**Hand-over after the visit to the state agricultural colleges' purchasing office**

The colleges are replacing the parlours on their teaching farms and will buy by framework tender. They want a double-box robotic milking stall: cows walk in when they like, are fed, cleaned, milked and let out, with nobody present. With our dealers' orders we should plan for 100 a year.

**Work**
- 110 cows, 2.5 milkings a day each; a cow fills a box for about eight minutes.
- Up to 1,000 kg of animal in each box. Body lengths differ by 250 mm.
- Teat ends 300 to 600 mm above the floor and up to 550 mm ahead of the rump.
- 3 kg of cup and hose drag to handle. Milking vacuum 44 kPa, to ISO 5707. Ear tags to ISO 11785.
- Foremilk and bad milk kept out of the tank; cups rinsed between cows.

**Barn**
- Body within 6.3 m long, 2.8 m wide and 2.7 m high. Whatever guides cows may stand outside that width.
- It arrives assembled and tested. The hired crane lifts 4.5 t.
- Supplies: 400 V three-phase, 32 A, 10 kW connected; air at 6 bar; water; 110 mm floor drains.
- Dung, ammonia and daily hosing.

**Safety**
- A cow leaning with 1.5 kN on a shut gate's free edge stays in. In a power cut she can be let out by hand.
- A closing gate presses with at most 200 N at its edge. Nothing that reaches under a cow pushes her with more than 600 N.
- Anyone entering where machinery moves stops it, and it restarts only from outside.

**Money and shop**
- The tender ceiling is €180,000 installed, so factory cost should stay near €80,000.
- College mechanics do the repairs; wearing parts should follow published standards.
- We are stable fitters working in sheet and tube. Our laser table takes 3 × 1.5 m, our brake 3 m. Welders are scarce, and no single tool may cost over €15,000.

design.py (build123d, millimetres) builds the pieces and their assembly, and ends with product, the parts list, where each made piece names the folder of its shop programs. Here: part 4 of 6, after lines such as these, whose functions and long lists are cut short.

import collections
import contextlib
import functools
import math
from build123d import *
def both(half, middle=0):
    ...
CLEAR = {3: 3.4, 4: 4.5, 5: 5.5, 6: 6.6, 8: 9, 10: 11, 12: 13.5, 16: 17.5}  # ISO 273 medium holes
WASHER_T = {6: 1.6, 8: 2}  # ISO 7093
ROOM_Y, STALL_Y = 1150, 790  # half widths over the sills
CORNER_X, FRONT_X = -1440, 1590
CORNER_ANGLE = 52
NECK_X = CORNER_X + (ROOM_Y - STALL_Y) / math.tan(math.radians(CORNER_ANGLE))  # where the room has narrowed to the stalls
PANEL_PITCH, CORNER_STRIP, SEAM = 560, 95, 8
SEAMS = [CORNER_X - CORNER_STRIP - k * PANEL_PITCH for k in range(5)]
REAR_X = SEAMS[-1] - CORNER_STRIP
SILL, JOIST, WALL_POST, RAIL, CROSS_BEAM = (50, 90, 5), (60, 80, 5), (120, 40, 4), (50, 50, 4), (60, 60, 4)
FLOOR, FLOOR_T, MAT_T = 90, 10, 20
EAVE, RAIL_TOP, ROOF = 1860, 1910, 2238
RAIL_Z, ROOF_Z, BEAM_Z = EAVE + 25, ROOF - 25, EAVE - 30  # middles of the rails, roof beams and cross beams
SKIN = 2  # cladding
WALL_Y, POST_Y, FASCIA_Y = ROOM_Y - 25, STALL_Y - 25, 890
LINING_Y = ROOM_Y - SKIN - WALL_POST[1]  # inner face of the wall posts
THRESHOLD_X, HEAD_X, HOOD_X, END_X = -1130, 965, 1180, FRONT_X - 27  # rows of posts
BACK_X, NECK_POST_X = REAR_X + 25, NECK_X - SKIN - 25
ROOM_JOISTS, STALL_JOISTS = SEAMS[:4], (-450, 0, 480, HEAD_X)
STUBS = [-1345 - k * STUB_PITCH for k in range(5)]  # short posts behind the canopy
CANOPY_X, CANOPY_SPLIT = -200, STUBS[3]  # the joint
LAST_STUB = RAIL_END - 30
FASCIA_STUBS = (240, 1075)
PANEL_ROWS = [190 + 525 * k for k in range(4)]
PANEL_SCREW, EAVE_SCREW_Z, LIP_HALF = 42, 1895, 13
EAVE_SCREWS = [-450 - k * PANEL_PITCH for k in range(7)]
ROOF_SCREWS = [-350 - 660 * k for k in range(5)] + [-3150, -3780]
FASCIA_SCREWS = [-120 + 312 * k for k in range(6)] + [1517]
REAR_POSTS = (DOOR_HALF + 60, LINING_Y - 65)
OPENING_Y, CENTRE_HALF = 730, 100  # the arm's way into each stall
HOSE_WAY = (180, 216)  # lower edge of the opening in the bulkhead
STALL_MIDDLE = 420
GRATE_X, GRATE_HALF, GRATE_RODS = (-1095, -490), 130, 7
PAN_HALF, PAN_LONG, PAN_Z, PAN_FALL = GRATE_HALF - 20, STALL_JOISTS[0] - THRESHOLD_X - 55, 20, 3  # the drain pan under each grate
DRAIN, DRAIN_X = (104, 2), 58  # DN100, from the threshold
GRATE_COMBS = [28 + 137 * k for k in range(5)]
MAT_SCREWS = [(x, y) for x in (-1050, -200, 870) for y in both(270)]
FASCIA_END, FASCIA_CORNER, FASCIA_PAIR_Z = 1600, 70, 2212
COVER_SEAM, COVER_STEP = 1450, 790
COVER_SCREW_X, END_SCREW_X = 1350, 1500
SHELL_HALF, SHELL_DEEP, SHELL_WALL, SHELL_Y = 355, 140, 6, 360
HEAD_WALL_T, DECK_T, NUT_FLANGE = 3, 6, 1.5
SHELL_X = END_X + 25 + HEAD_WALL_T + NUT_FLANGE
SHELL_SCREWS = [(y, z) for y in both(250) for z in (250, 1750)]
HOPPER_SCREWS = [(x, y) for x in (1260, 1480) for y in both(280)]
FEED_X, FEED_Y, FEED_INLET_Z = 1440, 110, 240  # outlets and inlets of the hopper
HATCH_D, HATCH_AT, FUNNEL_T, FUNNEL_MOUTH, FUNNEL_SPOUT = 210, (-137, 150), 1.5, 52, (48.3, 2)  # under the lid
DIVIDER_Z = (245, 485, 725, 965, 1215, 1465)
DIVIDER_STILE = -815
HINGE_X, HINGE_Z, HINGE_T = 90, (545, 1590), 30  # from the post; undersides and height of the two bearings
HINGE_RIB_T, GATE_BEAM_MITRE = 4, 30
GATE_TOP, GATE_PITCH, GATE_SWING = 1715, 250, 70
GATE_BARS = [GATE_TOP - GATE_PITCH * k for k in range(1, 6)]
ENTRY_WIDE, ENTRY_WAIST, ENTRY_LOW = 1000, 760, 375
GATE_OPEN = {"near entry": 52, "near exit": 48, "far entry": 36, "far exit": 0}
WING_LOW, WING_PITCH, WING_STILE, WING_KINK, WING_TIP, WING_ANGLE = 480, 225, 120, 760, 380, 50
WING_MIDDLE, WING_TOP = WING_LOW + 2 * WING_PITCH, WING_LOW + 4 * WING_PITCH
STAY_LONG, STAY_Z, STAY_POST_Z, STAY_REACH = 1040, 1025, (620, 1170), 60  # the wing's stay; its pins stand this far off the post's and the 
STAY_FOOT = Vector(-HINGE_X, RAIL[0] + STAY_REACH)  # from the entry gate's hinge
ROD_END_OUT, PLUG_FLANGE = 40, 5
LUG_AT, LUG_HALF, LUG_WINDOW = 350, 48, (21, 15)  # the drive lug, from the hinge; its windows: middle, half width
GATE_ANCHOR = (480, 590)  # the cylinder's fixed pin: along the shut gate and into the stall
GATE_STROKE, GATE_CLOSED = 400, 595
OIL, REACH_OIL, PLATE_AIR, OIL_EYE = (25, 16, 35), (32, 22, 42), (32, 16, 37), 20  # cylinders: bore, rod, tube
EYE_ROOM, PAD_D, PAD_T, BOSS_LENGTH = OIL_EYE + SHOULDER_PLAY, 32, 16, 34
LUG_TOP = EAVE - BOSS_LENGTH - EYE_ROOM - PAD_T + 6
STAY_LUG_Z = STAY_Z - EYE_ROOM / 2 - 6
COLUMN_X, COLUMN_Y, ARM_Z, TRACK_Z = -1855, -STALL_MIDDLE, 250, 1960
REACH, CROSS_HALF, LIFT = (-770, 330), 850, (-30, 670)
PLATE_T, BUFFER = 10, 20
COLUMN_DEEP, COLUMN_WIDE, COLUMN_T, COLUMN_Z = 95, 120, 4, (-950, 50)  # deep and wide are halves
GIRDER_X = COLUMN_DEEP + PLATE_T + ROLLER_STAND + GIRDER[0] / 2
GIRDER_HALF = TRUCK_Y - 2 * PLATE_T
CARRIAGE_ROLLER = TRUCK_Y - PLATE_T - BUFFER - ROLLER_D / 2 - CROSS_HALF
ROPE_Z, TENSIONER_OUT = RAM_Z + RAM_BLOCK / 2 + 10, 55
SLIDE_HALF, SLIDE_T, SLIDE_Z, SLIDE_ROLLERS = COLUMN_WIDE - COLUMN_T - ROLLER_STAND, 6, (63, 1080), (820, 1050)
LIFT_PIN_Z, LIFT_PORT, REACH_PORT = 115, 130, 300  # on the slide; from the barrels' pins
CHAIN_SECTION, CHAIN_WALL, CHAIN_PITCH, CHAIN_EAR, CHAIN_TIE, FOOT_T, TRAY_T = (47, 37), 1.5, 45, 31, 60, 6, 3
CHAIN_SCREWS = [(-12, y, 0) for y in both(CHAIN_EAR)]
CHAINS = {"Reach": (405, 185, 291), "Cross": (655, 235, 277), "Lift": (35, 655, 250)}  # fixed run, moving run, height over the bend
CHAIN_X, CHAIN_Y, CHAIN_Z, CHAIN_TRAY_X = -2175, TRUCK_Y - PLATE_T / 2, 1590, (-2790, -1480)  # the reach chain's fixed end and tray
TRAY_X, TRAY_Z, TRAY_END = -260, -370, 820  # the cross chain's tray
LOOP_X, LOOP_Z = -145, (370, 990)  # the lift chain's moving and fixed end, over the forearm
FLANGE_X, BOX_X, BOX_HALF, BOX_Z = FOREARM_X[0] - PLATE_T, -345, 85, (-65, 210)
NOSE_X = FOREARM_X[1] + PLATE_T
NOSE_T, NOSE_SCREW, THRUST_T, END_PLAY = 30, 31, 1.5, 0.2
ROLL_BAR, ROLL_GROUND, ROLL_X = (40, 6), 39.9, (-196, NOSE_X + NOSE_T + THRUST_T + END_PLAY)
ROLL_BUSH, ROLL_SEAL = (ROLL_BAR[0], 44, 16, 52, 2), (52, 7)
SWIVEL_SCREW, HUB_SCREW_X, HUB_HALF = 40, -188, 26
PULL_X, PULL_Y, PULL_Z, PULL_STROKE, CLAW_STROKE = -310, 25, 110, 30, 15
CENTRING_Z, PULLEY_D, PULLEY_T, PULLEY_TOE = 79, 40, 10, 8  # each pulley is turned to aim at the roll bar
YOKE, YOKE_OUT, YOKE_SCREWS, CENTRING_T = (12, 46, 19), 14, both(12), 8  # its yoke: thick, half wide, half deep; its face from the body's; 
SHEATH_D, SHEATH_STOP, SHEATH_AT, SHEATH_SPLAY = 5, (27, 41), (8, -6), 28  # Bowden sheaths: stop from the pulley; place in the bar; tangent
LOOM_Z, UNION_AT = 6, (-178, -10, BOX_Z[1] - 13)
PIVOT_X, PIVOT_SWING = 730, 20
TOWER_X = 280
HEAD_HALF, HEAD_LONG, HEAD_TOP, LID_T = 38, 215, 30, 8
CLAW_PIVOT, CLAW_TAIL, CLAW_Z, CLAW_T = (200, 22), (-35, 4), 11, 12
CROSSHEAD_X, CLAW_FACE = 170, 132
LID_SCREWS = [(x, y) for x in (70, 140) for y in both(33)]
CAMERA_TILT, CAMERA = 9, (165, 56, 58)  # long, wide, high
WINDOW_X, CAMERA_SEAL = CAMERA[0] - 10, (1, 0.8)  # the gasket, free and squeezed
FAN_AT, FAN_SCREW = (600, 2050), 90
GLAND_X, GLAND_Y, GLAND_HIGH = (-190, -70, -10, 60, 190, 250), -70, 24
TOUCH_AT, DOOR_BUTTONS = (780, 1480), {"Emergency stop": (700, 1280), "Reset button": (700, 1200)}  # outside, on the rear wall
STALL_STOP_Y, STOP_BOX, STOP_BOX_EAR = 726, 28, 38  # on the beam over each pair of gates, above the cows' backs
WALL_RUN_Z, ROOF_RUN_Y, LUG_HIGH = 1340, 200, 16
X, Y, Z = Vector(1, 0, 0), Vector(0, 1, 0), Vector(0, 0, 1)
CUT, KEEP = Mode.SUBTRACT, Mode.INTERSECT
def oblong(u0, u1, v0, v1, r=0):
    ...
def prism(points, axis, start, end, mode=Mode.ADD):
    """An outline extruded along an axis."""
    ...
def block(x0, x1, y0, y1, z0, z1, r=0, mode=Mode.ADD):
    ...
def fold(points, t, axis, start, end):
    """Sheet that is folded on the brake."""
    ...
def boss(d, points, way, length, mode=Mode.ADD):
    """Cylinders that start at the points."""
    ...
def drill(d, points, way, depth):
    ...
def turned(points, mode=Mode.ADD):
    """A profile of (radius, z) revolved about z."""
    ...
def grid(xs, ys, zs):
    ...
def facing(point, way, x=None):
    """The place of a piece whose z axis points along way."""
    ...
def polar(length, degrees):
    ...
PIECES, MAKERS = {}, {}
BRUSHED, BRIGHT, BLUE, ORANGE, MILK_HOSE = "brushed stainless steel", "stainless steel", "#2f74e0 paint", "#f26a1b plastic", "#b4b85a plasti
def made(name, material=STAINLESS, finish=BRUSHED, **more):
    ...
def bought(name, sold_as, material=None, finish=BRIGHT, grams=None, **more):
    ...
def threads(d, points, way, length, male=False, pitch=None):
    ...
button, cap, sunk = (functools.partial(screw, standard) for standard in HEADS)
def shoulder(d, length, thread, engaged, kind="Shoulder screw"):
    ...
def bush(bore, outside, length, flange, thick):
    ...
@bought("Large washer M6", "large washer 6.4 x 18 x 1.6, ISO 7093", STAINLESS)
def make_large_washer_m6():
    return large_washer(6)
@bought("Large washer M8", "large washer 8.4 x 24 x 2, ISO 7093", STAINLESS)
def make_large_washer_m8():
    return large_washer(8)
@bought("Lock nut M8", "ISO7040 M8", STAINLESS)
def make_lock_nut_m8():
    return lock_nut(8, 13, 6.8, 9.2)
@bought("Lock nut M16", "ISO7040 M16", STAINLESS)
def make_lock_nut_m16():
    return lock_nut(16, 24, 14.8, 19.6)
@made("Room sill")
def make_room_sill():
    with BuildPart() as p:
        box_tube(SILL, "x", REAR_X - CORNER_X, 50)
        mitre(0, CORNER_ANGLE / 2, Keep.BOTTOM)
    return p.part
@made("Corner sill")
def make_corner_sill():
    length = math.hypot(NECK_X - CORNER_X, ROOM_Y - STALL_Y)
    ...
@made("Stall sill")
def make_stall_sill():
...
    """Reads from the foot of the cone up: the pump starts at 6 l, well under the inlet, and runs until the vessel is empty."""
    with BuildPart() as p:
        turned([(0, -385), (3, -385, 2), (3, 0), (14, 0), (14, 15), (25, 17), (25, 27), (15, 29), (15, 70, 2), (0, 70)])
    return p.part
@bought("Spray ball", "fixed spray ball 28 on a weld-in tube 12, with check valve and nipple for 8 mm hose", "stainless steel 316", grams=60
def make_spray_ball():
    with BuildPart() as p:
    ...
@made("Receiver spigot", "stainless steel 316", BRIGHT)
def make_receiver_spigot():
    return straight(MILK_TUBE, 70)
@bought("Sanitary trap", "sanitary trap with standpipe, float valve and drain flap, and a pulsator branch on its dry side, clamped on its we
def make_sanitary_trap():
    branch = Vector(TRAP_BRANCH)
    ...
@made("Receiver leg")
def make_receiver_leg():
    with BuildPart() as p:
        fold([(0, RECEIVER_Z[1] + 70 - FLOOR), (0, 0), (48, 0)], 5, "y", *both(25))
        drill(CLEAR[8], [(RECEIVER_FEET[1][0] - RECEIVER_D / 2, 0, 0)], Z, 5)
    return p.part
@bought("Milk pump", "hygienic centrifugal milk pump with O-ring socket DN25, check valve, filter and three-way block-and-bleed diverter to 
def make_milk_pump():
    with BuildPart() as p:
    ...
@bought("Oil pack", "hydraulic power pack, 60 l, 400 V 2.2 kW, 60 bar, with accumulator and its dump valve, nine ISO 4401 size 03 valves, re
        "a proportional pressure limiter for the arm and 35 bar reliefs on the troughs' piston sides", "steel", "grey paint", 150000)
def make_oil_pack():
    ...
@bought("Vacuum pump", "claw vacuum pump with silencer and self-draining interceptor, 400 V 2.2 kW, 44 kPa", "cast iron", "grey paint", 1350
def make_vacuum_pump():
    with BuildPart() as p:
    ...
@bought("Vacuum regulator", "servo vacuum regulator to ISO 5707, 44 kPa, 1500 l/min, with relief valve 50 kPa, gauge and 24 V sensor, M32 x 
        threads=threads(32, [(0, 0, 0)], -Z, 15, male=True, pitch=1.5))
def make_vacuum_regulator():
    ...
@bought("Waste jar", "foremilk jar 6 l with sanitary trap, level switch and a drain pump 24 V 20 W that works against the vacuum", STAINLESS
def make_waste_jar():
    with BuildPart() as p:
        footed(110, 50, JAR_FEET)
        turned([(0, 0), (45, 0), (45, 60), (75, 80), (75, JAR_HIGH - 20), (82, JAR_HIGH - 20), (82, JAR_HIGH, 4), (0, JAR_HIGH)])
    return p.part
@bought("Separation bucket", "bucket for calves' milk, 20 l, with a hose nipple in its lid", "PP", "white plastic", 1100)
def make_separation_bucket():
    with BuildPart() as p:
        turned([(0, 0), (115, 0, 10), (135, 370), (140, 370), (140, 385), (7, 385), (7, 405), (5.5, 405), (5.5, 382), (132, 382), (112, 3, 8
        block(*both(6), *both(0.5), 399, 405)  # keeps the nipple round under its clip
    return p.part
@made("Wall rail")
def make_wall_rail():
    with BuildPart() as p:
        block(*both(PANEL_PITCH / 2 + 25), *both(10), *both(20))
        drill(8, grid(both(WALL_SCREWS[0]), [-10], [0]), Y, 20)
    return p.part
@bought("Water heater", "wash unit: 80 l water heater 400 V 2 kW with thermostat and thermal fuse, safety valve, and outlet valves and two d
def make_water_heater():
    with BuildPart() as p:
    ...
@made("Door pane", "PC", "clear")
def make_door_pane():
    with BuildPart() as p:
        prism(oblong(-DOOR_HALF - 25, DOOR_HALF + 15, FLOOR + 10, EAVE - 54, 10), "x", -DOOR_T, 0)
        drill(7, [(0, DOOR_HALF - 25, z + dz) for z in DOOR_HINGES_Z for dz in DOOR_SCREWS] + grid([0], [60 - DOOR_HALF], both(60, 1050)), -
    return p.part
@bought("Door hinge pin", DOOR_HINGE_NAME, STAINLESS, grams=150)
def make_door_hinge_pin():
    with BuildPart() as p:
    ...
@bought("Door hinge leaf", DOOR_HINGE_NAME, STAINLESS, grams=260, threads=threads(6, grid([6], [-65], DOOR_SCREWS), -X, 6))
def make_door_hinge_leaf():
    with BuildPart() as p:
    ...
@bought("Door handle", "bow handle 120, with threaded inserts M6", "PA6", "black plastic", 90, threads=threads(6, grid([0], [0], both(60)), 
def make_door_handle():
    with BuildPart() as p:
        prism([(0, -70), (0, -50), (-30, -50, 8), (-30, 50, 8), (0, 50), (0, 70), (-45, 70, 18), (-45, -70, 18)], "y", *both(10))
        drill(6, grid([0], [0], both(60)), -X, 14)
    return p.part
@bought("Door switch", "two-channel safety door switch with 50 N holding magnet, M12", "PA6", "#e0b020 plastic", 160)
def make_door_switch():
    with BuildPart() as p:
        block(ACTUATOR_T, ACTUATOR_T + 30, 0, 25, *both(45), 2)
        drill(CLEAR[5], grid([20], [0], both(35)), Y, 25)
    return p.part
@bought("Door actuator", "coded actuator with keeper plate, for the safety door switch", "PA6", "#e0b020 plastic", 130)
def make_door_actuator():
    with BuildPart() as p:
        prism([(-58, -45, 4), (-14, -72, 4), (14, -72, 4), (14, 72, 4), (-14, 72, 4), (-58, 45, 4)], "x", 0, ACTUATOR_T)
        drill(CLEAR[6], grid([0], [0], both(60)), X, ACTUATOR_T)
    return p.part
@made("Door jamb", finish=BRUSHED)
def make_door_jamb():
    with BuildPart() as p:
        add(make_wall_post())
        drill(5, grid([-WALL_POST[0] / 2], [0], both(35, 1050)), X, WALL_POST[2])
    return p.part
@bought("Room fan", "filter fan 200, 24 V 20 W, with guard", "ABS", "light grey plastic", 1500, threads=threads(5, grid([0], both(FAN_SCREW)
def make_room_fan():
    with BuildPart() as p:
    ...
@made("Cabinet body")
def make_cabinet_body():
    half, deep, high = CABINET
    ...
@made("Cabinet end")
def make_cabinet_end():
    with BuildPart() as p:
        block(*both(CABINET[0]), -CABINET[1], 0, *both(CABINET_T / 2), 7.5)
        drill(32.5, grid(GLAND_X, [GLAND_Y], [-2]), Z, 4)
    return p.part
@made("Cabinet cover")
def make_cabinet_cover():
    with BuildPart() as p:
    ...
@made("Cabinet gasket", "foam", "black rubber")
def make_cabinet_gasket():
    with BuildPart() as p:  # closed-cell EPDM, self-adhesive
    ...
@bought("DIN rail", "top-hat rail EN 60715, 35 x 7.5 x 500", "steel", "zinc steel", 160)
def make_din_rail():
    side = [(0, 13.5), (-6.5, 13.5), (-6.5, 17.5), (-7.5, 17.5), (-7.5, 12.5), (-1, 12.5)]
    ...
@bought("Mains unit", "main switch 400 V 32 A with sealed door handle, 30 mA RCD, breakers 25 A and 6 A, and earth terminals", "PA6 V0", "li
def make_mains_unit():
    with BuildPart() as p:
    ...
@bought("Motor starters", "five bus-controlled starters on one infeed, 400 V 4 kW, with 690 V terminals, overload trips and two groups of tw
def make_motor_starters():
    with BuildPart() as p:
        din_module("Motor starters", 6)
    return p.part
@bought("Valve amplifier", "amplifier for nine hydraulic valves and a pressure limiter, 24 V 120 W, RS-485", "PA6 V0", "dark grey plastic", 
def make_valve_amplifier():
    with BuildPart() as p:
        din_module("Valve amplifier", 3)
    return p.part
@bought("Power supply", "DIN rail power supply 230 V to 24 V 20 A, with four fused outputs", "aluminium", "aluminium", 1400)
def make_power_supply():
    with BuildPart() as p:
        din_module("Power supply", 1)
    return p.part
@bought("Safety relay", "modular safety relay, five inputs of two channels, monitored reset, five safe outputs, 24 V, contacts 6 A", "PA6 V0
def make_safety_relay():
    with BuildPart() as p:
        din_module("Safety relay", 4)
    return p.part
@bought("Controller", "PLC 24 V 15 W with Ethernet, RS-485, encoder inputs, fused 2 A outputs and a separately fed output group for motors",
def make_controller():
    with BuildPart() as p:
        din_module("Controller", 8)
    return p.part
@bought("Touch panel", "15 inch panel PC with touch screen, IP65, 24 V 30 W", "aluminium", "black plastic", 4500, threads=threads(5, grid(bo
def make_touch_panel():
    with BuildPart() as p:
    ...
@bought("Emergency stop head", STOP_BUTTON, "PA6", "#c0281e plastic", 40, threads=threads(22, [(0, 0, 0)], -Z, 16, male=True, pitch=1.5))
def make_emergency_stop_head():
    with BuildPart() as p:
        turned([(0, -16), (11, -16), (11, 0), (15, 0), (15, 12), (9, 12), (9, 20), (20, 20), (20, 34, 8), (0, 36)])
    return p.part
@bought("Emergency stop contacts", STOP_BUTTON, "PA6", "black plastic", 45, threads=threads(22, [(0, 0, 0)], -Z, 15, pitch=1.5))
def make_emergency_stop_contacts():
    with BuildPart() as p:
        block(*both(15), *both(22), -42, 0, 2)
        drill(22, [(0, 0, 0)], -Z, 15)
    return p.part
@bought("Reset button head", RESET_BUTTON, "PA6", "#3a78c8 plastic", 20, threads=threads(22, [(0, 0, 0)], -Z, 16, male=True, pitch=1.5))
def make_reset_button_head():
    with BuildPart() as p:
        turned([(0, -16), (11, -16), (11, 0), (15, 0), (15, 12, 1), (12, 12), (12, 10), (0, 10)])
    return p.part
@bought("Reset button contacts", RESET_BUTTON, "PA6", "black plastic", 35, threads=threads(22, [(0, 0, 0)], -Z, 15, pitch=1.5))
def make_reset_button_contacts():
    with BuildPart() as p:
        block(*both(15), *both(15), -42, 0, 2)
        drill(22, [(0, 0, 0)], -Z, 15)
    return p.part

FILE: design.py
@bought("Emergency stop box", "washdown box for an emergency stop, IP69K, with two NC contacts and M12 plug", "PA6", "#e0b020 plastic", 150, threads=threads(22, [(STOP_BOX, -STOP_BOX, 0)], Y, 18, pitch=1.5))
def make_emergency_stop_box():
    with BuildPart() as p:
        prism(oblong(0, 2 * STOP_BOX, *both(STOP_BOX), 4), "y", *both(STOP_BOX))
        prism(oblong(*both(STOP_BOX_EAR + 8), *both(12), 4), "x", 0, 5)
        drill(22, [(STOP_BOX, -STOP_BOX, 0)], Y, 18)
        drill(CLEAR[5], grid([0], both(STOP_BOX_EAR), [0]), X, 5)
    return p.part


def make_gland(bore):
    with BuildPart() as p:
        with BuildSketch():
            RegularPolygon(18, 6, major_radius=False)
        extrude(amount=7)
        turned([(0, -9), (16, -9), (16, 7), (17, 7), (17, GLAND_HIGH, 4), (0, GLAND_HIGH)])
        drill(bore, [(0, 0, -9)], Z, 40)
    return p.part

def gland(bore):
    name = f"Cable gland {bore}"
    if name not in PIECES:
        bought(name, f"cable gland M32 x 1.5, IP68, with a multi-hole seal for cables in a circle of {bore} mm", "PA6", "light grey plastic", 35,
               threads=threads(32, [(0, 0, 0)], -Z, 9, male=True, pitch=1.5))(functools.partial(make_gland, bore))
    return name


@bought("Gland nut", "gland lock nut M32 x 1.5", "PA6", "light grey plastic", 6, threads=threads(32, [(0, 0, 0)], Z, 6, pitch=1.5))
def make_gland_nut():
    with BuildPart() as p:
        with BuildSketch():
            RegularPolygon(20.5, 6, major_radius=False)
            Circle(16, mode=CUT)
        extrude(amount=6)
    return p.part


@bought("Air service unit", "filter regulator with lockable shut-off, two-channel safety dump valve 24 V 4 W that exhausts without power, soft start and manifold, inlet G1/2 with push-in fitting 12, 6 bar",
        "aluminium", "aluminium", 1600)
def make_air_service_unit():
    with BuildPart() as p:
        block(0, 4, *both(60), *both(20))
        block(0, 65, *both(42), *both(30), 4)
        boss(48, [(34, 0, -130)], Z, 110)
        block(65, 100, -40, 20, -30, 20, 3)  # the dump valve's two solenoids
        boss(24, [(34, -42, 17.5)], -Y, 18)  # push-in fitting G1/2
        drill(CLEAR[5], grid([0], both(52), [0]), X, 4)
    return p.part


@made("Tie lug")
def make_tie_lug():
    with BuildPart() as p:
        prism([(-25, 0), (25, 0), (20, LUG_HIGH, 4), (-20, LUG_HIGH, 4)], "y", *both(3))
        prism(oblong(*both(10), 0, LUG_HIGH - 7), "y", *both(3), CUT)
    return p.part


@made("Roof cable rail")
def make_roof_cable_rail():
    with BuildPart() as p:
        block(STUBS[4] - 25, STUBS[0] + 25, *both(15), -8, 0)
    return p.part


@made("Stall cable rail")
def make_stall_cable_rail():
    with BuildPart() as p:
        block(-GATE_ANCHOR[0] - HINGE_X - 25, HEAD_X + 25, *both(15), 0, 8)
    return p.part


@made("Wall cable rail")
def make_wall_cable_rail():
    with BuildPart() as p:
        block(SEAMS[3], SEAMS[0], *both(4), *both(15))
    return p.part


@made("Reach chain tray")
def make_reach_chain_tray():
    half = LINING_Y - CHAIN_Y
    with BuildPart() as p:
        fold([(-half, 35), (-half, 0), (half, 0), (half, 35)], TRAY_T, "x", *CHAIN_TRAY_X)
        drill(4, [X * CHAIN_X + Vector(v) for v in CHAIN_SCREWS], Z, TRAY_T)
    return p.part


# ================================================================ fitting: where each copy lies, what holds it, and how it gets there
PLACES, WHERE, PUT_IN, BODIES = collections.defaultdict(list), {}, {}, collections.defaultdict(list, frame=[])
JOINS, JOINTS, STOPS, LOOPS, COUPLES, DRIVES, ROPES, HARNESSES, BENDS, ORDER = [], [], [], [], [], [], [], [], [], []
BENCH = [{"steps": ORDER, "at": Location(), "body": "frame"}]
SIDES = {"near": -1, "far": 1}


def spot(*point):
    """A point of the unit being fitted, in the product's frame."""
    return [round(v, 3) for v in (BENCH[-1]["at"] * Pos(*point)).position]


def heading(way):
    return [round(v, 6) + 0 for v in (BENCH[-1]["at"] * Pos(way)).position - BENCH[-1]["at"].position]


def step(names, way, travel):
    """way: where the pieces come from, or a list of moves from their place outward."""
    how = {"path": [heading(move) for move in way]} if isinstance(way, list) else {"from": heading(way), "travel": travel}
    steps = BENCH[-1]["steps"]
    steps.append({"put": names, **(how if steps else {})})
    PUT_IN.update({name: (steps, steps[-1]) for name in names})


def place(name, at=Location(), body=None, **joins):
    PLACES[name].append(BENCH[-1]["at"] * at)
    copy = f"{name}-{len(PLACES[name])}"
    WHERE[copy] = PLACES[name][-1]
    BODIES[body or BENCH[-1]["body"]].append(copy)
    for kind, others in joins.items():
        JOINS.extend([copy, other, kind] for other in ([others] if isinstance(others, str) else others))
    return copy


def put(name, at=Location(), way=Z, travel=150, body=None, **joins):
    copy = place(name, at, body, **joins)
    step([copy], way, travel)
    return copy


def fasten(name, points, out, body=None, travel=None, way=None, **joins):
    """Screws, nuts or bushes that seat at the points and face the way out."""
    copies = [place(name, facing(p, out), body, **joins) for p in points]
    step(copies, way or out, travel or math.ceil(float(name.rpartition("x")[2])) + 20)
    return copies


def fasten_washered(kind, d, length, points, out, way=None):
    """Screws that bear on plastic or over a wide hole do so through a large washer."""
    fasten(f"Large washer M{d}", points, out, travel=30, way=way)
    fasten(kind(d, length), [Vector(p) + out * WASHER_T[d] for p in points], out, way=way)


@contextlib.contextmanager
def within(at=Location(), body=None):
    """Places are given in a unit's own coordinates."""
    BENCH.append({"steps": BENCH[-1]["steps"], "at": BENCH[-1]["at"] * at, "body": body or BENCH[-1]["body"]})
    yield
    BENCH.pop()


@contextlib.contextmanager
def group(name, at=Location(), body=None, way=Z, travel=300):
    """A unit that is built aside and goes in as one."""
    steps = []
    with within(at, body):
        BENCH[-1]["steps"] = steps
        yield
    BENCH[-1]["steps"].append({"group": name, "steps": steps})
    step(["@" + name], way, travel)


def unit(fixed, moving, at, body, shift=Location(), way=Z, travel=150, on=None, **joins):
    """The two parts of a bought cylinder or swivel."""
    pair = [place(fixed, at, on, **joins), place(moving, at * shift, body)]
    step(pair, way, travel)
    return pair


def joint(name, kind, on, at, axis, span, moves=None, **more):
    JOINTS.append({"name": name, "type": kind, "on": on, "moves": moves or name, "at": spot(*at), "axis": heading(axis), **({"range": [round(v, 2) for v in span]} if span else {}), **more})


def drive(name, by, rated, peak, speed, brake=False):  # a brake is a cylinder's load-holding valve
    DRIVES.append({"joint": name, "by": by, "rated": rated, "peak": peak, "speed": speed, "brake": brake})


def ends(name, span, between):
    STOPS.extend({"joint": name, "at": round(at, 2), "between": between} for at in span)


def hand(name, side):
    return name if side < 0 else "Far " + name.lower()


def over(side):
    """Turns a beam over for the far side."""
    return Rot(180 * (side > 0), 0, 0)


def about(side):
    """Turns a post about for the far side."""
    return Rot(0, 0, 180 * (side > 0))


def crosswise(x, half, z):
    return Pos(x, -half, z) * Rot(0, 0, 90)


FRAME = {}  # the members that later pieces are fixed to


def weld_base():
    sills = {}
    rear = put("Rear sill", crosswise(BACK_X, ROOM_Y - 50, FLOOR / 2))
    for side in (-1, 1):
        room = put("Room sill", Pos(CORNER_X, side * WALL_Y, FLOOR / 2) * over(side), weld=rear)
        corner = put("Corner sill", Pos(CORNER_X, side * ROOM_Y, FLOOR / 2) * over(side) * Rot(0, 0, CORNER_ANGLE) * Pos(0, 25, 0), weld=room)
        sills[side] = room, corner, put("Stall sill", Pos(0, side * POST_Y, FLOOR / 2) * over(side), weld=corner)
    room, _, stall = zip(*sills.values())
    threshold, front = (put("Cross sill", crosswise(x, STALL_Y - 50, FLOOR / 2), weld=stall) for x in (THRESHOLD_X, FRONT_X - 25))
    level = FLOOR - FLOOR_T - JOIST[1] / 2
    joists = [put("Room joist", crosswise(x, ROOM_Y - 50, level), weld=room) for x in ROOM_JOISTS]
    bearers = [put("Stall joist", crosswise(x, STALL_Y - 50, level), weld=stall) for x in STALL_JOISTS]
    for middle in both(STALL_MIDDLE):
        pair = [put("Grate bearer", Pos(THRESHOLD_X + 25, y, level), weld=[threshold, bearers[0]]) for y in both(PAN_HALF + JOIST[0] / 2, middle)]
        with group(f"drain pan {'near' if middle < 0 else 'far'}", Pos(THRESHOLD_X + 25.5 + DRAIN_X, middle, 0)):
            put("Drain spigot", way=-Z, weld=put("Drain pan", Pos(0, 0, PAN_Z) * Rot(0, -PAN_FALL, 0), weld=pair))
        bearers += pair
    FRAME.update(sills=sills, rear=rear, threshold=threshold, front=front,
                 plant=put("Plant floor", Pos(0, 0, FLOOR), weld=joists[2:]), room=put("Room floor", Pos(0, 0, FLOOR), weld=joists[:3]), stall=put("Stall floor", Pos(0, 0, FLOOR), weld=bearers))


def weld_posts():
    for side in (-1, 1):
        room, corner, stall = FRAME["sills"][side]
        FRAME["wall", side] = [put("Wall post", Pos(x, side * (LINING_Y + 20), 0) * about(side), weld=room) for x in SEAMS]
        FRAME["jamb", side] = put("Door jamb", Pos(REAR_X + SKIN + 20, side * REAR_POSTS[0], 0) * Rot(0, 0, -90), weld=FRAME["rear"])
        FRAME["neck", side] = put("Neck post", Pos(NECK_POST_X, side * (OPENING_Y + 25), 0), weld=corner)
        FRAME["gate", side] = put("Stall post", Pos(0, side * POST_Y, FLOOR), weld=stall)
        FRAME["kick", side] = put("Kick post", Pos(HEAD_X, side * (POST_Y - SKIN), 0) * about(side), weld=stall)
        FRAME["head", side] = [put("Head post", Pos(x, side * (POST_Y - SKIN), 0), weld=stall) for x in (HOOD_X, END_X)]
        FRAME["cover", side] = [put("Cover rail", Pos(HOOD_X, side * (POST_Y - SKIN), z) * over(side), Y * side, weld=FRAME["head", side]) for z in PANEL_ROWS]
    rear = FRAME["neck", 0] = put("Neck post", Pos(NECK_POST_X, 0, 0) * about(1), weld=FRAME["room"])
    middle = FRAME["gate", 0] = put("Stall post", Pos(0, 0, FLOOR), weld=FRAME["stall"])
    FRAME["kick", 0] = put("Head post", Pos(HEAD_X, 0, 0), weld=FRAME["stall"])
    FRAME["head", 0] = [put("Head post", Pos(HOOD_X, 0, 0), weld=FRAME["stall"]), put("Head post", Pos(END_X, 0, 0), weld=FRAME["front"])]
    for k in (0, 1, 5):
        put("Divider low rear bar" if k < 2 else "Divider rear bar", Pos(NECK_POST_X + 25, 0, DIVIDER_Z[k]), Y, weld=[rear, middle])
    with group("divider ladder", way=Y):
        low = put("Divider rear bar", Pos(NECK_POST_X + 25, 0, DIVIDER_Z[2]), weld=[rear, middle])
        stiles = [put("Divider stile", Pos(x, 0, DIVIDER_Z[2]) * Rot(0, -90, 0), weld=low) for x in (DIVIDER_STILE, DIVIDER_STILE - 55)]
        put("Divider rear bar", Pos(NECK_POST_X + 25, 0, DIVIDER_Z[4]), weld=[rear, middle, *stiles])
        put("Divider short bar", Pos(DIVIDER_STILE, 0, DIVIDER_Z[3]), X, weld=[stiles[0], middle])
    for k in range(1, 6):
        put("Divider low front bar" if k < 2 else "Divider front bar", Pos(25, 0, DIVIDER_Z[k]), Y, weld=[middle, FRAME["kick", 0]])


def weld_roof():
    beams = [put(name, crosswise(x, FASCIA_Y, BEAM_Z), weld=[FRAME[row, side] for side in (-1, 0, 1)]) for name, x, row in (("Cross beam", NECK_POST_X + 55, "neck"), ("Gate beam", 0, "gate"))]
    rails, eaves, tops = [], [], []
    for side in (-1, 1):
        rails.append(put(hand("Fascia rail", side), Pos(0, side * (FASCIA_Y - 25), RAIL_Z), weld=beams))
        eaves.append(put(hand("Eave rail", side), Pos(0, side * WALL_Y, RAIL_Z), weld=FRAME["wall", side]))
        for x in (THRESHOLD_X, -GATE_ANCHOR[0] - HINGE_X):
            put("Outrigger", Pos(x, side * FASCIA_Y, RAIL_Z) * Rot(0, 0, 90 * side), weld=[rails[-1], eaves[-1]])
        FRAME["stubs", side] = [put("Stub post", Pos(x, side * WALL_Y, RAIL_TOP) * about(side), weld=eaves[-1]) for x in STUBS + [LAST_STUB]]
        tops.append(put("Roof rail", Pos(0, side * WALL_Y, ROOF_Z), weld=FRAME["stubs", side]))
        for x in STUBS[::2] + [LAST_STUB]:
            put("Canopy bracket", Pos(x, side * ROOM_Y, ROOF) * about(side), Y * side, weld=tops[-1])
        for x in FASCIA_STUBS:
            put("Fascia post", Pos(x, side * (FASCIA_Y - 25), RAIL_TOP) * about(side), weld=rails[-1])
    FRAME["rear rails"] = put("Rear rail", Pos(BACK_X, 0, RAIL_Z), -X, weld=[*eaves, FRAME["jamb", -1], FRAME["jamb", 1]]), put("Rear rail", Pos(BACK_X, 0, ROOF_Z), weld=tops)
    FRAME["ties"] = {x: put("Stall tie", crosswise(x, FASCIA_Y - 50, RAIL_Z), weld=rails) for x in (*both(GATE_ANCHOR[0] + HINGE_X), HEAD_X, HOOD_X, END_X)}
    JOINS.append([FRAME["ties"][HEAD_X], FRAME["kick", 0], "weld"])
    JOINS.extend([FRAME["ties"][x], post, "weld"] for side in (-1, 0, 1) for x, post in zip((HOOD_X, END_X), FRAME["head", side]))
    FRAME.update(beams=beams, rails=rails, eaves=eaves)
    FRAME["head wall"] = put("Head wall", Pos(END_X + 25, 0, 0), X, weld=[FRAME["head", side][1] for side in (-1, 0, 1)])
    FRAME["deck"] = put("Feed deck", Pos(FEED_X, 0, RAIL_TOP), weld=[FRAME["ties"][HOOD_X], FRAME["ties"][END_X]])
    FRAME["bulkhead"] = put("Bulkhead", Pos(THRESHOLD_X - 30, 0, EAVE), travel=450, weld=rails)
    put("Edge trim", Pos(THRESHOLD_X - 30 - SKIN / 2, HOSE_WAY[0], EAVE + HOSE_WAY[1]), [Z * 30, X * 100], clamp=FRAME["bulkhead"])


def lay_floors():
    for name, side in SIDES.items():
        middle = side * STALL_MIDDLE
        put("Floor mat", Pos(0, middle, FLOOR + MAT_T / 2) * over(side), travel=60)
        seats = [(x, middle + y, FLOOR + MAT_T) for x, y in MAT_SCREWS]
        step([place("Mat button", facing(p, -Z)) for p in seats], Z, 40)
        fasten(button(6, 30), [Vector(p) + Z * 2 for p in seats], Z)
        with group(f"{name} grate", Pos(GRATE_X[0], middle, FLOOR), travel=60):
            rod = put("Grate rod", Pos(0, GRATE_Y[0], MAT_T))
            combs = [put("Grate comb", Pos(x, 0, 0), -Z, weld=rod, rests=FRAME["stall"]) for x in GRATE_COMBS]
            for y in GRATE_Y[1:]:
                put("Grate rod", Pos(0, y, MAT_T), weld=combs)


def fit_shells():
    for name, side in SIDES.items():
        middle = side * SHELL_Y
        nuts = [(SHELL_X, middle + y, z) for y, z in SHELL_SCREWS]
        with group(f"{name} head shell", way=X):
            fasten("Rivet nut M6", nuts, -X, travel=30, crimp=put("Head shell", Pos(SHELL_X, middle, 0)))
        fasten_washered(button, 6, 20, [Vector(p) - X * (NUT_FLANGE + HEAD_WALL_T) for p in nuts], -X, [-X * 90, -Z * 80])
        for point, out in map(face_screw, (-1, 1)):
            fasten_washered(button, 6, 12, [point + (SHELL_X, middle, 0)], out)
        nuts = [(x, middle + y, HOPPER_Z) for x, y in HOPPER_SCREWS]
        with group(f"{name} feed hopper", travel=400):
            hopper = put("Feed hopper", Pos(SHELL_X, middle, HOPPER_Z))
            fasten("Rivet nut M6", nuts, -Z, travel=30, crimp=hopper)
            fasten("Rivet nut M6", [(x, middle + side * SHELL_HALF, z) for x, z in LID_HOLES], Y * side, travel=30, crimp=hopper)
        fasten_washered(button, 6, 25, [Vector(p) - Z * (NUT_FLANGE + DECK_T) for p in nuts], -Z, [-Z * 150])
        for k, edge in enumerate((-1, 1)):
            seat, hatch = Vector(FEED_X, middle + edge * FEED_Y, HOPPER_Z + SHELL_WALL), (LID_PLACE * Pos(HATCH_AT[0], middle + edge * HATCH_AT[1], 0)).position
            with group(f"{name} feed funnel {k + 1}", Pos(seat), way=[Z * 30, Vector(hatch.X - seat.X, hatch.Y - seat.Y), Z * 450]):
                put("Funnel spout", Rot(0, 90, 0), -Z, weld=put("Feed funnel", rests=hopper))
    put("Hopper lid", LID_PLACE)
    for side in (-1, 1):
        fasten(button(6, 20), [(x, side * LID_HALF, z) for x, z in LID_HOLES], Y * side)


def fit_operator_panel():
    """The machine is worked, stopped and reset from outside the arm's room."""
    with group("operator panel", Pos(REAR_X, 0, 0), way=-X):
        put("Far rear panel", Pos(0, ROOM_Y, 0))
        FRAME["touch panel"] = put("Touch panel", Pos(0, *TOUCH_AT) * Rot(0, 0, -90), -X)
        fasten(button(5, 10), grid([SKIN], both(182, TOUCH_AT[0]), both(100, TOUCH_AT[1])), X)
        for name, at in DOOR_BUTTONS.items():
            put(f"{name} head", facing((0, *at), -X), -X)
            FRAME[name] = put(f"{name} contacts", facing((SKIN, *at), -X, Y), X)


def fit_stall_stops():
    for side in (-1, 1):
        with within(Pos(CROSS_BEAM[0] / 2, side * STALL_STOP_Y, BEAM_Z) * over(side)):
            FRAME["stall stop", side] = put("Emergency stop box", way=X)
            fasten(button(5, 10), grid([5], both(STOP_BOX_EAR), [0]), X, travel=70)
            put("Emergency stop head", facing((STOP_BOX, -STOP_BOX, 0), -Y), -Y)


def fit_cladding():
    panel_screw = button(6, 12)
    for name, side in SIDES.items():
        out, wall = Y * side, side * ROOM_Y
        for x in SEAMS[:4]:
            put("Wall panel", Pos(x - PANEL_PITCH / 2, wall, 0) * about(side), out)
        put(hand("Corner panel", side), Pos(CORNER_X, wall, 0), out, 500)
        fasten(panel_screw, grid([NECK_X], [side * (OPENING_Y + 25)], PANEL_ROWS), X)
        if side < 0:
            put("Rear panel", Pos(REAR_X, wall, 0), -X)
        else:
            fit_operator_panel()
        fasten(panel_screw, grid([x for seam in SEAMS for x in both(PANEL_SCREW, seam)], [wall], PANEL_ROWS), out)
        fasten(panel_screw, grid([REAR_X], [side * (REAR_POSTS[0] + PANEL_SCREW)], PANEL_ROWS), -X)
        put(hand("Side cover", side), Pos(COVER_SEAM, side * STALL_Y, 0), out, 60)
        put(hand("Corner cover", side), Pos(COVER_SEAM, side * STALL_Y, 0), out)
        fasten(panel_screw, grid((COVER_SCREW_X, END_SCREW_X), [side * STALL_Y], PANEL_ROWS), out)
        fasten(cap(10, 16), grid((COVER_SCREW_X, END_SCREW_X), [side * STALL_Y], [FLOOR / 2]), out)
        with group(f"{name} fascia", Pos(0, side * FASCIA_Y, ROOF), travel=400):
            sheet = put(hand("Fascia", side))
            put(hand("Fascia end", side), way=X, weld=sheet)
        face = side * (FASCIA_Y + SKIN)
        fasten(panel_screw, grid(FASCIA_SCREWS, [face], [EAVE_SCREW_Z]) + [(x, face, FASCIA_PAIR_Z) for at in FASCIA_STUBS for x in both(13, at)], out)
        with group(f"{name} canopy", way=out):
            sheet = put(hand("Canopy", side), Pos(0, wall, ROOF) * about(side))
            put("Canopy cap", Pos(CANOPY_X + SKIN / 2, wall, ROOF) * about(side), X, weld=sheet)
            put(hand("Soffit", side), Pos(0, wall, ROOF), -Z, weld=sheet)
        with group(f"{name} rear canopy", way=out):
            sheet = put(hand("Rear canopy", side), Pos(0, wall, ROOF))
            put(hand("Rear soffit", side), Pos(0, wall, ROOF), -Z, weld=sheet)
        fasten(panel_screw, grid(EAVE_SCREWS, [side * (ROOM_Y + SKIN)], [EAVE_SCREW_Z]), out)
        fasten(panel_screw, grid(ROOF_SCREWS, [side * WALL_Y], [ROOF + SKIN]), Z)
        fasten(panel_screw, [(x, wall - side * BEVEL_MIDDLE.Y, ROOF + BEVEL_MIDDLE.Z) for at in STUBS[::2] + [LAST_STUB] for x in both(16, at)], (out + Z).normalized())
    put("Gable", Pos(REAR_X, 0, ROOF), -X)
    fasten(panel_screw, grid([REAR_X - SKIN], (-900, 0, 900), (RAIL_Z + 10, ROOF - 15)), -X)
    FRAME["fan"] = put("Room fan", Pos(REAR_X, *FAN_AT), X, 80)
    fasten(button(5, 10), grid([REAR_X - SKIN], both(FAN_SCREW, FAN_AT[0]), both(FAN_SCREW, FAN_AT[1])), -X)
    for x in STUBS[1::2]:
        put("Roof sheet", Pos(x, 0, ROOF))
    put("Rear roof sheet", Pos(STUBS[4], 0, ROOF))
    fasten(panel_screw, grid(STUBS, both(950), [ROOF + SKIN]), Z)


PIN = shoulder(16, OIL_EYE, 12, 12)  # through the eyes of all oil cylinders


def pin_cylinder(name, kind, on, moves, fixed, moving, closed, stroke, up=Z, pins=(-Z, Z), way=None, ports=1):
    """A swinging cylinder between a pin on one body and a pin on another."""
    along = (moving - fixed).normalized()
    out = (moving - fixed).length - closed
    pair = unit(f"{kind} barrel", f"{kind} rod", facing(fixed, up * ports, along), f"{name} rod", Pos(out, 0, 0), way or up.cross(along), 60, f"{name} barrel")
    for eye, head, body in zip((fixed, moving), pins, (on, moves)):
        fasten(PIN, [eye + head * EYE_ROOM / 2], head, body)
    joint(f"{name} barrel", "hinge", on, fixed, up, None)
    joint(f"{name} rod", "slide", f"{name} barrel", moving, along, (-out, stroke - out))
    LOOPS.append({"between": [f"{name} rod", moves], "at": spot(*moving), "axis": heading(up)})
    return pair


def weld_collar(at, bow):
    for turn, way in ((0, X), (180, -X)):
        put("Gate collar", at * Rot(0, 0, turn), way, 50, weld=bow)


def weld_gate(kind):
    bow = put(f"{kind} hinge bow")
    long, short = (2, 4) if kind == "Entry" else (3, 5)
    bars = [put(f"{kind} {'long' if k < long else 'short'} bar", Pos(0, 0, GATE_BARS[k]), X, weld=bow) for k in range(short)]
    straps = [put("Lug strap", Pos(x, 0, GATE_TOP), X, 750, weld=[bow, bars[0]]) for x in both(LUG_HALF, LUG_AT)]
    if kind == "Entry":
        free = put("Entry free bow", way=X, travel=300, weld=[bow, *bars])
    else:
        lower = put("Exit lower bow", way=X, travel=300, weld=[bow, *bars[2:]])
        free = put("Exit upper bow", way=X, weld=[bow, lower, *bars[:3]])
    web = put("Lug web", Pos(LUG_AT, 0, GATE_TOP), weld=straps)
    plate = put("Lug plate", Pos(LUG_AT, 0, LUG_TOP), weld=[*straps, web])
    put("Pin pad", Pos(LUG_AT, 0, LUG_TOP - 6), weld=plate)
    for z in (HINGE_Z[0] + HINGE_T, HINGE_Z[1] - 9):
        weld_collar(Pos(0, 0, z), bow)
    return free


def hang_wing(wing, gate, free, opened, outward):
    """The wing turns on the entry gate's free upright, where its stay puts it. Gives the stay's pin."""
    pin = WING_END + polar(STAY_REACH, WING_ANGLE + 90)
    span = STAY_FOOT.rotate(Axis.Z, -opened) - X * ENTRY_WIDE
    corner = math.acos((pin.length ** 2 + span.length ** 2 - STAY_LONG ** 2) / (2 * pin.length * span.length))
    turn = math.degrees(math.atan2(span.Y, span.X) - corner - math.atan2(pin.Y, pin.X))
    for z in (WING_TOP - 30, WING_TOP + 25):
        weld_collar(Pos(ENTRY_WIDE, 0, z), free)
    joint(wing, "hinge", gate, (ENTRY_WIDE, 0, WING_TOP), Z, None)
    with within(Pos(ENTRY_WIDE, 0, WING_MIDDLE) * Rot(0, 0, turn * outward) * over(-outward), wing):
        with group(wing, way=X):
            stile = put("Wing stile", Pos(WING_STILE, 0, -2 * WING_PITCH) * Rot(0, -90, 0))
            bars = [put("Wing bar", Pos(0, 0, k * WING_PITCH), X, weld=stile) for k in (-1, 0, 1)]
            bow = put("Wing bow", way=X, weld=[stile, *bars])
            put("Wing lug", Pos(pin + Z * outward * (STAY_LUG_Z - WING_MIDDLE)) * Rot(0, 0, WING_ANGLE + 90), polar(1, WING_ANGLE + 90), weld=bow)
        for z in both(2 * WING_PITCH):
            for side in (-1, 1):
                put("Tee clamp half", Pos(0, 0, z) * over(side), -Y * side, 60, clamp=bow)
            fasten(button(8, 65), [(55, 26, z)], Y)
            fasten("Lock nut M8", [(55, -26, z)], -Y, travel=30)
    return (X * ENTRY_WIDE + pin.rotate(Axis.Z, turn)).rotate(Axis.Z, opened)


def pin_stay(wing, tip, outward):
    foot, tip = (Vector(v.X, outward * v.Y, STAY_Z) for v in (STAY_FOOT, tip))
    with group(f"{wing} stay", facing(foot, Z, tip - foot), f"{wing} stay", [Z * 450, Y * outward * 1500]):
        tube = put("Wing stay", Pos(ROD_END_OUT + PLUG_FLANGE, 0, 0))
        for end, at in (("inner", Location()), ("outer", Pos(STAY_LONG, 0, 0) * about(1))):
            with within(at):
                put("Stay plug", facing(X * ROD_END_OUT, X), -X, weld=tube)
                with group(f"{wing} {end} eye", way=-X):
                    put("Rod end")
                    put("Thin nut M16", facing(X * ROD_END_OUT, -X), X)
    for eye, body in ((foot, "frame"), (tip, wing)):
        fasten(PIN, [eye + Z * EYE_ROOM / 2], Z, body)
    joint(f"{wing} stay", "hinge", "frame", foot, Z, None)  # both eyes are ball joints
    LOOPS.append({"between": [f"{wing} stay", wing], "at": spot(*tip), "axis": heading(Z)})


def hang_gates():
    for stall, side in SIDES.items():
        for kind, end in (("Entry", -1), ("Exit", 1)):
            name = f"{stall} {kind.lower()}"
            gate, outward, opened = f"{name} gate", side * end, GATE_OPEN[name]
            swung = Rot(0, 0, outward * opened)
            with within(Pos(end * HINGE_X, side * POST_Y, 0) * about(-end)):
                joint(gate, "hinge", "frame", (0, 0, HINGE_Z[0]), Z * outward, (-opened, GATE_SWING - opened))
                with group(gate, way=Y * outward, travel=400):
                    with within(swung, gate):
                        free = weld_gate(kind)
                        if kind == "Entry":
                            tip = hang_wing(f"{stall} wing", gate, free, opened, outward)
                    for z in HINGE_Z:
                        put("Gate bearing half", Pos(0, 0, z) * Rot(0, 0, 180), -X)
                for z in HINGE_Z:
                    put("Gate bearing half", Pos(0, 0, z), X, 60)
                fasten_washered(cap, 8, 70, grid([HINGE_X - 60], both(35), [z + HINGE_T / 2 for z in HINGE_Z]), X)
                level = Z * (EAVE - BOSS_LENGTH - EYE_ROOM / 2)
                anchor = Vector(GATE_ANCHOR[0], -outward * GATE_ANCHOR[1]) + level
                FRAME[gate] = pin_cylinder(gate, "Gate cylinder", "frame", gate, anchor, polar(LUG_AT, outward * opened) + level, GATE_CLOSED, GATE_STROKE, ports=outward)
                drive(gate, FRAME[gate], 400, 590, 30, brake=True)
        with within(Pos(-HINGE_X, side * POST_Y, 0) * about(1)):
            pin_stay(f"{stall} wing", tip, -side)


def weld_gate_mounts():
    for side in (-1, 1):
        with within(Pos(0, side * (POST_Y + RAIL[0]), 0) * Rot(0, 0, 90 * side)):
            post = put("Stay post", Pos(0, 0, STAY_POST_Z[0]), X, weld=FRAME["gate", side])
            put("Stay post cap", Pos(0, 0, STAY_POST_Z[1]), weld=post)
            put("Post lug", Pos(STAY_REACH, 0, STAY_LUG_Z), X, weld=post)
        with within(Pos(0, side * STALL_Y, 0) * about(-side)):
            ribs = {z: [put("Hinge rib", Pos(0, 0, z + up), Y, weld=FRAME["gate", side]) for up in (1, HINGE_T - 1 - HINGE_RIB_T)] for z in HINGE_Z}
        for end in (-1, 1):
            with within(Pos(0, side * POST_Y, 0) * about(-end)):
                for z in HINGE_Z:
                    spacer = put("Spacer tube", Pos(25, 0, z + HINGE_T / 2), X, weld=FRAME["gate", side])
                    put("Hinge plate", Pos(50, 0, z), X, weld=[spacer, *ribs[z]])
            x = end * (HINGE_X + GATE_ANCHOR[0])
            put("Pin boss", facing((x, side * (POST_Y - GATE_ANCHOR[1]), EAVE), -Z), -Z, weld=FRAME["ties"][x])


def rollers(points, out, plate, reached_from=None):
    copies = fasten("Track roller", points, out, travel=60)
    fasten("Lock nut M16", [Vector(p) - out * plate for p in points], -out, travel=35, way=reached_from and [-out * 35, reached_from * 800])
    return copies


def here(at):
    """A place in the product's frame, as the unit at hand sees it."""
    return BENCH[-1]["at"].inverse() * at


def chain_end(name, moves=False):
    fixed, moving, high = CHAINS[name]
    at = {"Reach": Pos(CHAIN_X, CHAIN_Y, CHAIN_Z + TRAY_T), "Cross": facing((COLUMN_X + TRAY_X, 0, TRACK_Z + TRAY_Z + TRAY_T), Z, -Y),
          "Lift": facing((COLUMN_X + LOOP_X, COLUMN_Y + COLUMN_WIDE, ARM_Z + LOOP_Z[1]), -Y, Z)}[name]
    return here(at * Pos(fixed - moving, 0, high) * Rot(180, 0, 0) if moves else at)


def lay_chains():
    for name, on, moves, way in (("Reach", "frame", "reach", [-X * 1150, -Y * 1060]), ("Cross", "reach", "cross", [Y * 1750]), ("Lift", "cross", "lift", [-X * 800, Y * 420])):
        with within(chain_end(name), on):
            chain = place(f"{name} energy chain")
        BENDS.append([chain, place("Chain end bracket", chain_end(name, True), moves)])  # the bracket draws the chain along, whose bend rolls
        for copy, path in zip(BENDS[-1], (way, [Y * 100, -X * 600] if name == "Cross" else way)):
            step([copy], path, None)
        for end, body in ((False, on), (True, moves)):
            with within(chain_end(name, end), body):
                fasten(button(4, 6), [Vector(p) + Z * CHAIN_WALL for p in CHAIN_SCREWS], Z, travel=60)


def rope(d, *points, finish=BRIGHT):
    ROPES.append({"d": d, "finish": finish, "through": [[body, spot(*at), heading(way)] for body, at, way in points]})


def build_toggle():
    cylinder = FRAME["claw cylinder"] = unit("Short cylinder body", "Short cylinder rod", CLAW_PLACE, "claws")
    put("Rod stud", facing((CLAW_FACE + 16, 0, CLAW_Z), X), X, body="claws")
    put("Crosshead", Pos(CROSSHEAD_X, 0, CLAW_Z), X, body="claws")
    joint("claws", "slide", "pivot", (CLAW_FACE, 0, CLAW_Z), X, (0, CLAW_STROKE))
    ends("claws", (0, CLAW_STROKE), cylinder)
    drive("claws", cylinder, 140, 188, 50)
    pin = shoulder(5, 4, 4, 5.5)
    for name, side in (("right", -1), ("left", 1)):
        claw, link, z = f"{name} claw", f"{name} link", CLAW_Z + side * (CLAW_T / 2 + 2.1)
        pivot, tail = Vector(CLAW_PIVOT[0], side * CLAW_PIVOT[1], CLAW_Z), Vector(TAIL_PIN.X, side * TAIL_PIN.Y, z)
        put("Toggle link", facing((CROSSHEAD_X, 0, z), Z, (LINK.X, side * LINK.Y, 0)), Z * side, 60, link)
        fasten(pin, [(CROSSHEAD_X, 0, z + 2.1 * side)], Z * side, "claws")
        finger = FRAME["claw"] = put("Claw finger", Pos(pivot) * over(-side), Y * side, 60, claw)
        fasten(pin, [tail + Z * 2.1 * side], Z * side, claw)
        for up in (-Z, Z):
            fasten(bush(8, 10, 5.5, 15, 1), [pivot + up * CLAW_T / 2], up, claw, press=finger)
        joint(claw, "hinge", "pivot", pivot, Z * side, None)
        joint(link, "hinge", "claws", (CROSSHEAD_X, 0, z), Z, None)
        LOOPS.append({"between": [link, claw], "at": spot(*tail), "axis": heading(Z)})


def build_head():
    body = put("Head body")
    with group("toggle", travel=80):
        build_toggle()
    fasten(cap(4, 40), seats(CLAW_PLACE, CLAW_STROKE), Z)
    fasten(shoulder(8, 14, 6, 9), grid([CLAW_PIVOT[0]], both(CLAW_PIVOT[1]), [CLAW_FLOOR + 14.2]), Z)
    for side in (-1, 1):
        fasten(shoulder(6, 4, 5, 8), [(20, side * (HEAD_HALF + 4.2), SHEATH_AT[1])], Y * side)
    return body


def close_head():
    with group("head lid", way=X, travel=300):
        put("Head lid", Pos(0, 0, HEAD_TOP))
        wedge = put("Camera wedge", Pos(WEDGE_X, 0, HEAD_HALF))
        FRAME["camera grommet"] = put("Camera grommet", Pos(CABLE_HOLE_X, 0, HEAD_HALF), press=wedge)
        fasten(cap(4, 16), grid([WEDGE_SCREW_X], both(15), [HEAD_TOP]), -Z)
        with within(CAMERA_PLACE):
            FRAME["teat camera"] = put("Teat camera")
            put("Line laser", Pos(0, 0, 30))
            fasten(cap(4, 50), [Vector(p) + Z * 43 for p in MODULE_SCREWS], Z)
    fasten(cap(4, 16), [(x, y, HEAD_HALF) for x, y in LID_SCREWS], Z)
    put("Camera gasket", CAMERA_PLACE)
    with within(CAMERA_PLACE * Pos(0, 0, CAMERA_SEAL[1])):
        housing = put("Camera housing")
        put("Camera window", Pos(WINDOW_X, 0, 0), X, 60, glue=housing)
        fasten(cap(4, 65), [Vector(p) + Z * CAMERA[2] for p in HOUSING_SCREWS], Z)

def build_forearm():
    tube = FRAME["forearm"] = put("Forearm")
    put("Forearm pad", Pos(0, 0, 45), weld=tube)
    put("Nose plate", Pos(NOSE_X, 0, 0), X, weld=tube)
    flange = FRAME["flange"] = put("Rear flange", Pos(FLANGE_X, 0, 0), -X, weld=tube)
    FRAME["Lift driver"] = put("Lift chain driver", chain_end("Lift", True), weld=put("Lift chain stay", Pos(FLANGE_X, 0, BOX_Z[1]), weld=flange))
    bracket = FRAME["pivot bracket"] = put("Pivot drive bracket", way=-X, weld=flange)
    for side, at in PULLEY_PLACES.items():
        arm = put("Tapped pulley arm", at * Pos(0, -side * (PULLEY_T / 2 + 2.6), 0), -Z, weld=bracket)
        put("Sheath stop", at * Pos(0, -side * 0.1, -PULLEY_D / 2), -Z, weld=arm)
    FRAME["dip union"] = put("Dip union", facing(UNION_AT, -Z, X), -Z, 30)
    fasten(bush(*ROLL_BUSH), [(FLANGE_X, 0, 0)], -X, press=flange)
    nose = put("Nose bearing", Pos(NOSE_X, 0, 0), X)
    fasten(sunk(6, 40), grid([NOSE_X + NOSE_T], both(NOSE_SCREW), both(NOSE_SCREW)), X)
    put("Roll seal", facing((NOSE_X + NOSE_T - ROLL_SEAL[1] - 1, 0, 0), X), X, press=nose)
    swivel = FRAME["swivel"] = unit("Roll swivel housing", "Roll swivel rotor", Pos(FLANGE_X, 0, 0), "roll", way=[-X * 10, -Z * 200])
    fasten(cap(6, 16), grid([FLANGE_X - 8], both(SWIVEL_SCREW + 18), both(SWIVEL_SCREW - 10)), -X)
    FRAME["wrist valves"] = put("Valve terminal", Pos(FLANGE_X, 0, TERMINAL_Z), Y, 200)
    fasten(cap(6, 16), grid([FLANGE_X - 8], both(65), [TERMINAL_Z]), -X)
    FRAME["depth camera"] = put("Depth camera", Pos(TOWER_X, 0, 45))
    fasten(button(5, 10), grid([TOWER_X - 30], both(25), [50]), Z)
    FRAME["camera nozzle"] = put("Deflector nozzle", Pos(WASH_NOZZLE_X, 0, 45), travel=30)
    with group("roll bar", body="roll", way=X, travel=900):
        bar = put("Roll bar")
        back = put("Fork back", Pos(ROLL_X[1], 0, 0), X, weld=bar)
        ears = [put("Fork ear", Pos(X * PIVOT_X + up * (EAR - 3)), up, weld=back) for up in (-Z, Z)]
        for y in both(STOP_POST.Y):
            put("Stop post", Pos(PIVOT_X + STOP_POST.X, y, 0), weld=ears)
        for up, ear in zip((-Z, Z), ears):
            fasten(bush(10, 12, 7, 18, 1), [X * PIVOT_X + up * (EAR - 6)], -up, press=ear)
        FRAME["grommet"] = put("Hose grommet", facing((ROLL_X[1], 0, LOOM_Z), X), X, press=back)
        FRAME["teat nozzle"] = put("Teat nozzle", facing((PIVOT_X + NOZZLE_X, 0, -EAR), -Z, X), -Z, 30)
        fasten(button(4, 10), grid([PIVOT_X + NOZZLE_X], both(NOZZLE_SCREW), [-EAR - 5]), -Z)
        put("Thrust washer", facing((ROLL_X[1] - END_PLAY / 2, 0, 0), -X), -X, 900)
    for side in (-1, 1):
        fasten(cap(6, 12), [(HUB_SCREW_X, HUB_HALF * side, 0)], Y * side, "roll")
    fasten("Bar grommet", [(ROLL_X[0], 0, 0)], -X, "roll", 10, [-X * 10, -Z * 150], press=bar)
    joint("roll", "hinge", "lift", (NOSE_X, 0, 0), X, (0, 180), after={"reach": REACH[0]})
    drive("roll", swivel, 15, 20, 180)
    with group("head", Pos(PIVOT_X, 0, 0), "pivot", X):
        FRAME["head body"] = build_head()
    with within(Pos(PIVOT_X, 0, 0), "pivot"):
        close_head()
    for up, pin in ((-Z, LONG_PIN), (Z, shoulder(10, 8, 8, LID_T))):
        fasten(pin, [X * PIVOT_X + up * (HEAD_HALF + 8.2)], up, "pivot")
    joint("pivot", "hinge", "roll", (PIVOT_X, 0, 0), Z, both(PIVOT_SWING))
    centring = FRAME["centring"] = unit("Centring cylinder body", "Centring cylinder rod", CENTRING_PLACE, "centring", Pos(CLAW_STROKE, 0, 0), Y)
    fasten(cap(4, 45), CENTRING_SEATS, X)
    plate = CENTRING_PLACE.position - Z * (YOKE_OUT + CLAW_STROKE)
    joint("centring", "slide", "lift", plate, Z, (0, CLAW_STROKE))
    ends("centring", (0, CLAW_STROKE), centring)
    drive("centring", centring, 330, 415, 50)
    for at, side, name in zip(PULL_PLACES, (-1, 1), ("right pull", "left pull")):
        pull = FRAME[name] = unit("Pull cylinder body", "Pull cylinder rod", at, name, Pos(PULL_STROKE / 2, 0, 0), -X)
        fasten(cap(4, 45), seats(at, PULL_STROKE), -X)
        nipple = at.position - Z * (6 + PULL_STROKE / 2)
        fasten("Rope nipple", [nipple], -Z, name, 15)
        joint(name, "slide", "lift", nipple, Z, both(PULL_STROKE / 2))
        COUPLES.append({"follows": name, "drive": "pivot", "ratio": round(side * math.radians(HEAD_HALF + 1), 3), "cable": True})
        # A Bowden cable: the rope lies bare over its pulley and round the head, and runs in a lined sheath through the rolling bar.
        groove, stop = ((PULLEY_PLACES[side] * Pos(x, 0, -PULLEY_D / 2)).position for x in (0, SHEATH_STOP[1] - 8))
        (mouth, splay), toe, drum = SHEATH_SEATS[side], polar(1, -side * PULLEY_TOE), Vector(PIVOT_X, 0, SHEATH_AT[1])
        seat = X * ROLL_X[1] + mouth + splay * 4
        sheath = ("lift", stop, toe), ("lift", X * (ROLL_X[0] + 12) + mouth, X), ("roll", (ROLL_X[1] - 22, side * (SHEATH_D / 2 + 0.2), SHEATH_AT[1]), X), ("roll", seat, splay)
        rope(SHEATH_D, *sheath, finish="black plastic")
        rope(2, (name, nipple - Z * 16, -Z), ("lift", (PULL_X, side * PULL_Y, PULLEY_Z), -Z), ("lift", groove, toe), *sheath,
             ("pivot", drum + polar(HEAD_HALF + 1.2, (90 + SHEATH_SPLAY) * side), splay), ("pivot", drum + (17, side * (HEAD_HALF + 2), 0), X))
    drive("pivot", pull, 13, 16, 40)  # each of the two pull cylinders turns the head one way
    put("Centring plate", Pos(plate), -X, body="centring")
    fasten(cap(6, 16), [plate + (x, 0, -CENTRING_T) for x in YOKE_SCREWS], -Z, "centring")
    for side, at in PULLEY_PLACES.items():
        with within(at):
            put("Pivot pulley", facing(-Y * side * PULLEY_T / 2, Y * side), Y * side)
            fasten(shoulder(8, PULLEY_T, 6, 6), [Y * side * (PULLEY_T / 2 + 0.1)], Y * side)


ROPE_PIN, LONG_PIN = shoulder(10, 12, 8, 10), shoulder(10, 8, 8, 13, "Long-thread shoulder screw")
ARM = Pos(0, 0, ARM_Z - TRACK_Z)  # the forearm, from the carriage


def build_column():
    column = FRAME["column"] = put("Column")
    for side in (-1, 1):
        put("Lift track", Pos(0, side * (COLUMN_WIDE - COLUMN_T), 0) * Rot(0, 0, -90 * side), travel=1100, weld=column)
    lips = [put("Column lip", Pos(COLUMN_T / 2 - COLUMN_DEEP, side * COLUMN_WIDE, 0) * about(side), -X, weld=column) for side in (-1, 1)]
    for side, on in ((-1, lips), (1, column)):
        put("Carriage plate", Pos(side * (COLUMN_DEEP + PLATE_T / 2), 0, 0), X * side, weld=on)
    FRAME["Cross driver"] = put("Cross chain driver", chain_end("Cross", True), Y, weld=column)
    FRAME["Lift anchor"] = put("Lift chain anchor", chain_end("Lift"), Y, weld=column)
    with group("column yoke"):
        yoke = put("Column yoke", Pos(0, 0, COLUMN_Z[1]), weld=column)
        hanger = put("Lift hanger", Pos(LIFT_SEAT_X + PAD_T, 0, LIFT_TOP_PIN), -Z, weld=yoke)
        put("Pin pad", facing((LIFT_SEAT_X + PAD_T, 0, LIFT_TOP_PIN), -X), -X, weld=hanger)
    wheels = [rollers(grid([side * (COLUMN_DEEP + PLATE_T)], both(CARRIAGE_ROLLER), [0]), X * side, PLATE_T) for side in (-1, 1)]
    with group("lift slide", ARM, "lift", -Z, 950):
        slide = put("Lift slide")
        put("Pin boss", facing((45 - SLIDE_T, 0, LIFT_PIN_Z), -X), -X, weld=slide)
        put("Slide back", Pos(-45, 0, 0), -X, weld=slide)
        foot = FRAME["foot"] = put("Slide foot", Pos(0, 0, SLIDE_Z[0]), -Z, weld=slide)
        for y in both(42):
            put("Slide gusset", Pos(45, y, SLIDE_Z[0]), X, weld=[slide, foot])
        for side in (-1, 1):
            rollers(grid([0], [side * SLIDE_HALF], SLIDE_ROLLERS), Y * side, SLIDE_T)
        top = ARM.inverse() * facing((LIFT_SEAT_X - EYE_ROOM / 2, 0, LIFT_TOP_PIN), X, -Z)
        ram = FRAME["lift"] = unit("Lift cylinder barrel", "Lift cylinder rod", top, "lift", Pos(LIFT[1], 0, 0), Z, 1000, "cross")
        fasten(PIN, [(LIFT_SEAT_X - EYE_ROOM, 0, LIFT_PIN_Z)], -X)
    fasten(PIN, [(LIFT_SEAT_X - EYE_ROOM, 0, LIFT_TOP_PIN)], -X, travel=120)
    joint("lift", "slide", "cross", (0, 0, COLUMN_Z[0]), Z, LIFT, after={"reach": REACH[0]})  # lift, cross and roll also move in a stall, as far as there is room
    ends("lift", LIFT, ram)
    drive("lift", ram, 1300, 1740, 300, brake=True)
    fasten(ROPE_PIN, grid([-COLUMN_DEEP - PLATE_T - 12.2], both(20), [ROPE_Z]), -X)
    return wheels[0]


def weld_girder(side):
    girder = put("Girder", Pos(side * GIRDER_X, 0, 0))
    for end in (-1, 1):
        put("Girder cap", Pos(side * GIRDER_X, end * (GIRDER_HALF + PLATE_T / 2), 0), Y * end, weld=girder)
    put("Cross track", Pos(side * (GIRDER_X - 25), 0, 0) * about(side), -X * side, weld=girder)
    return girder
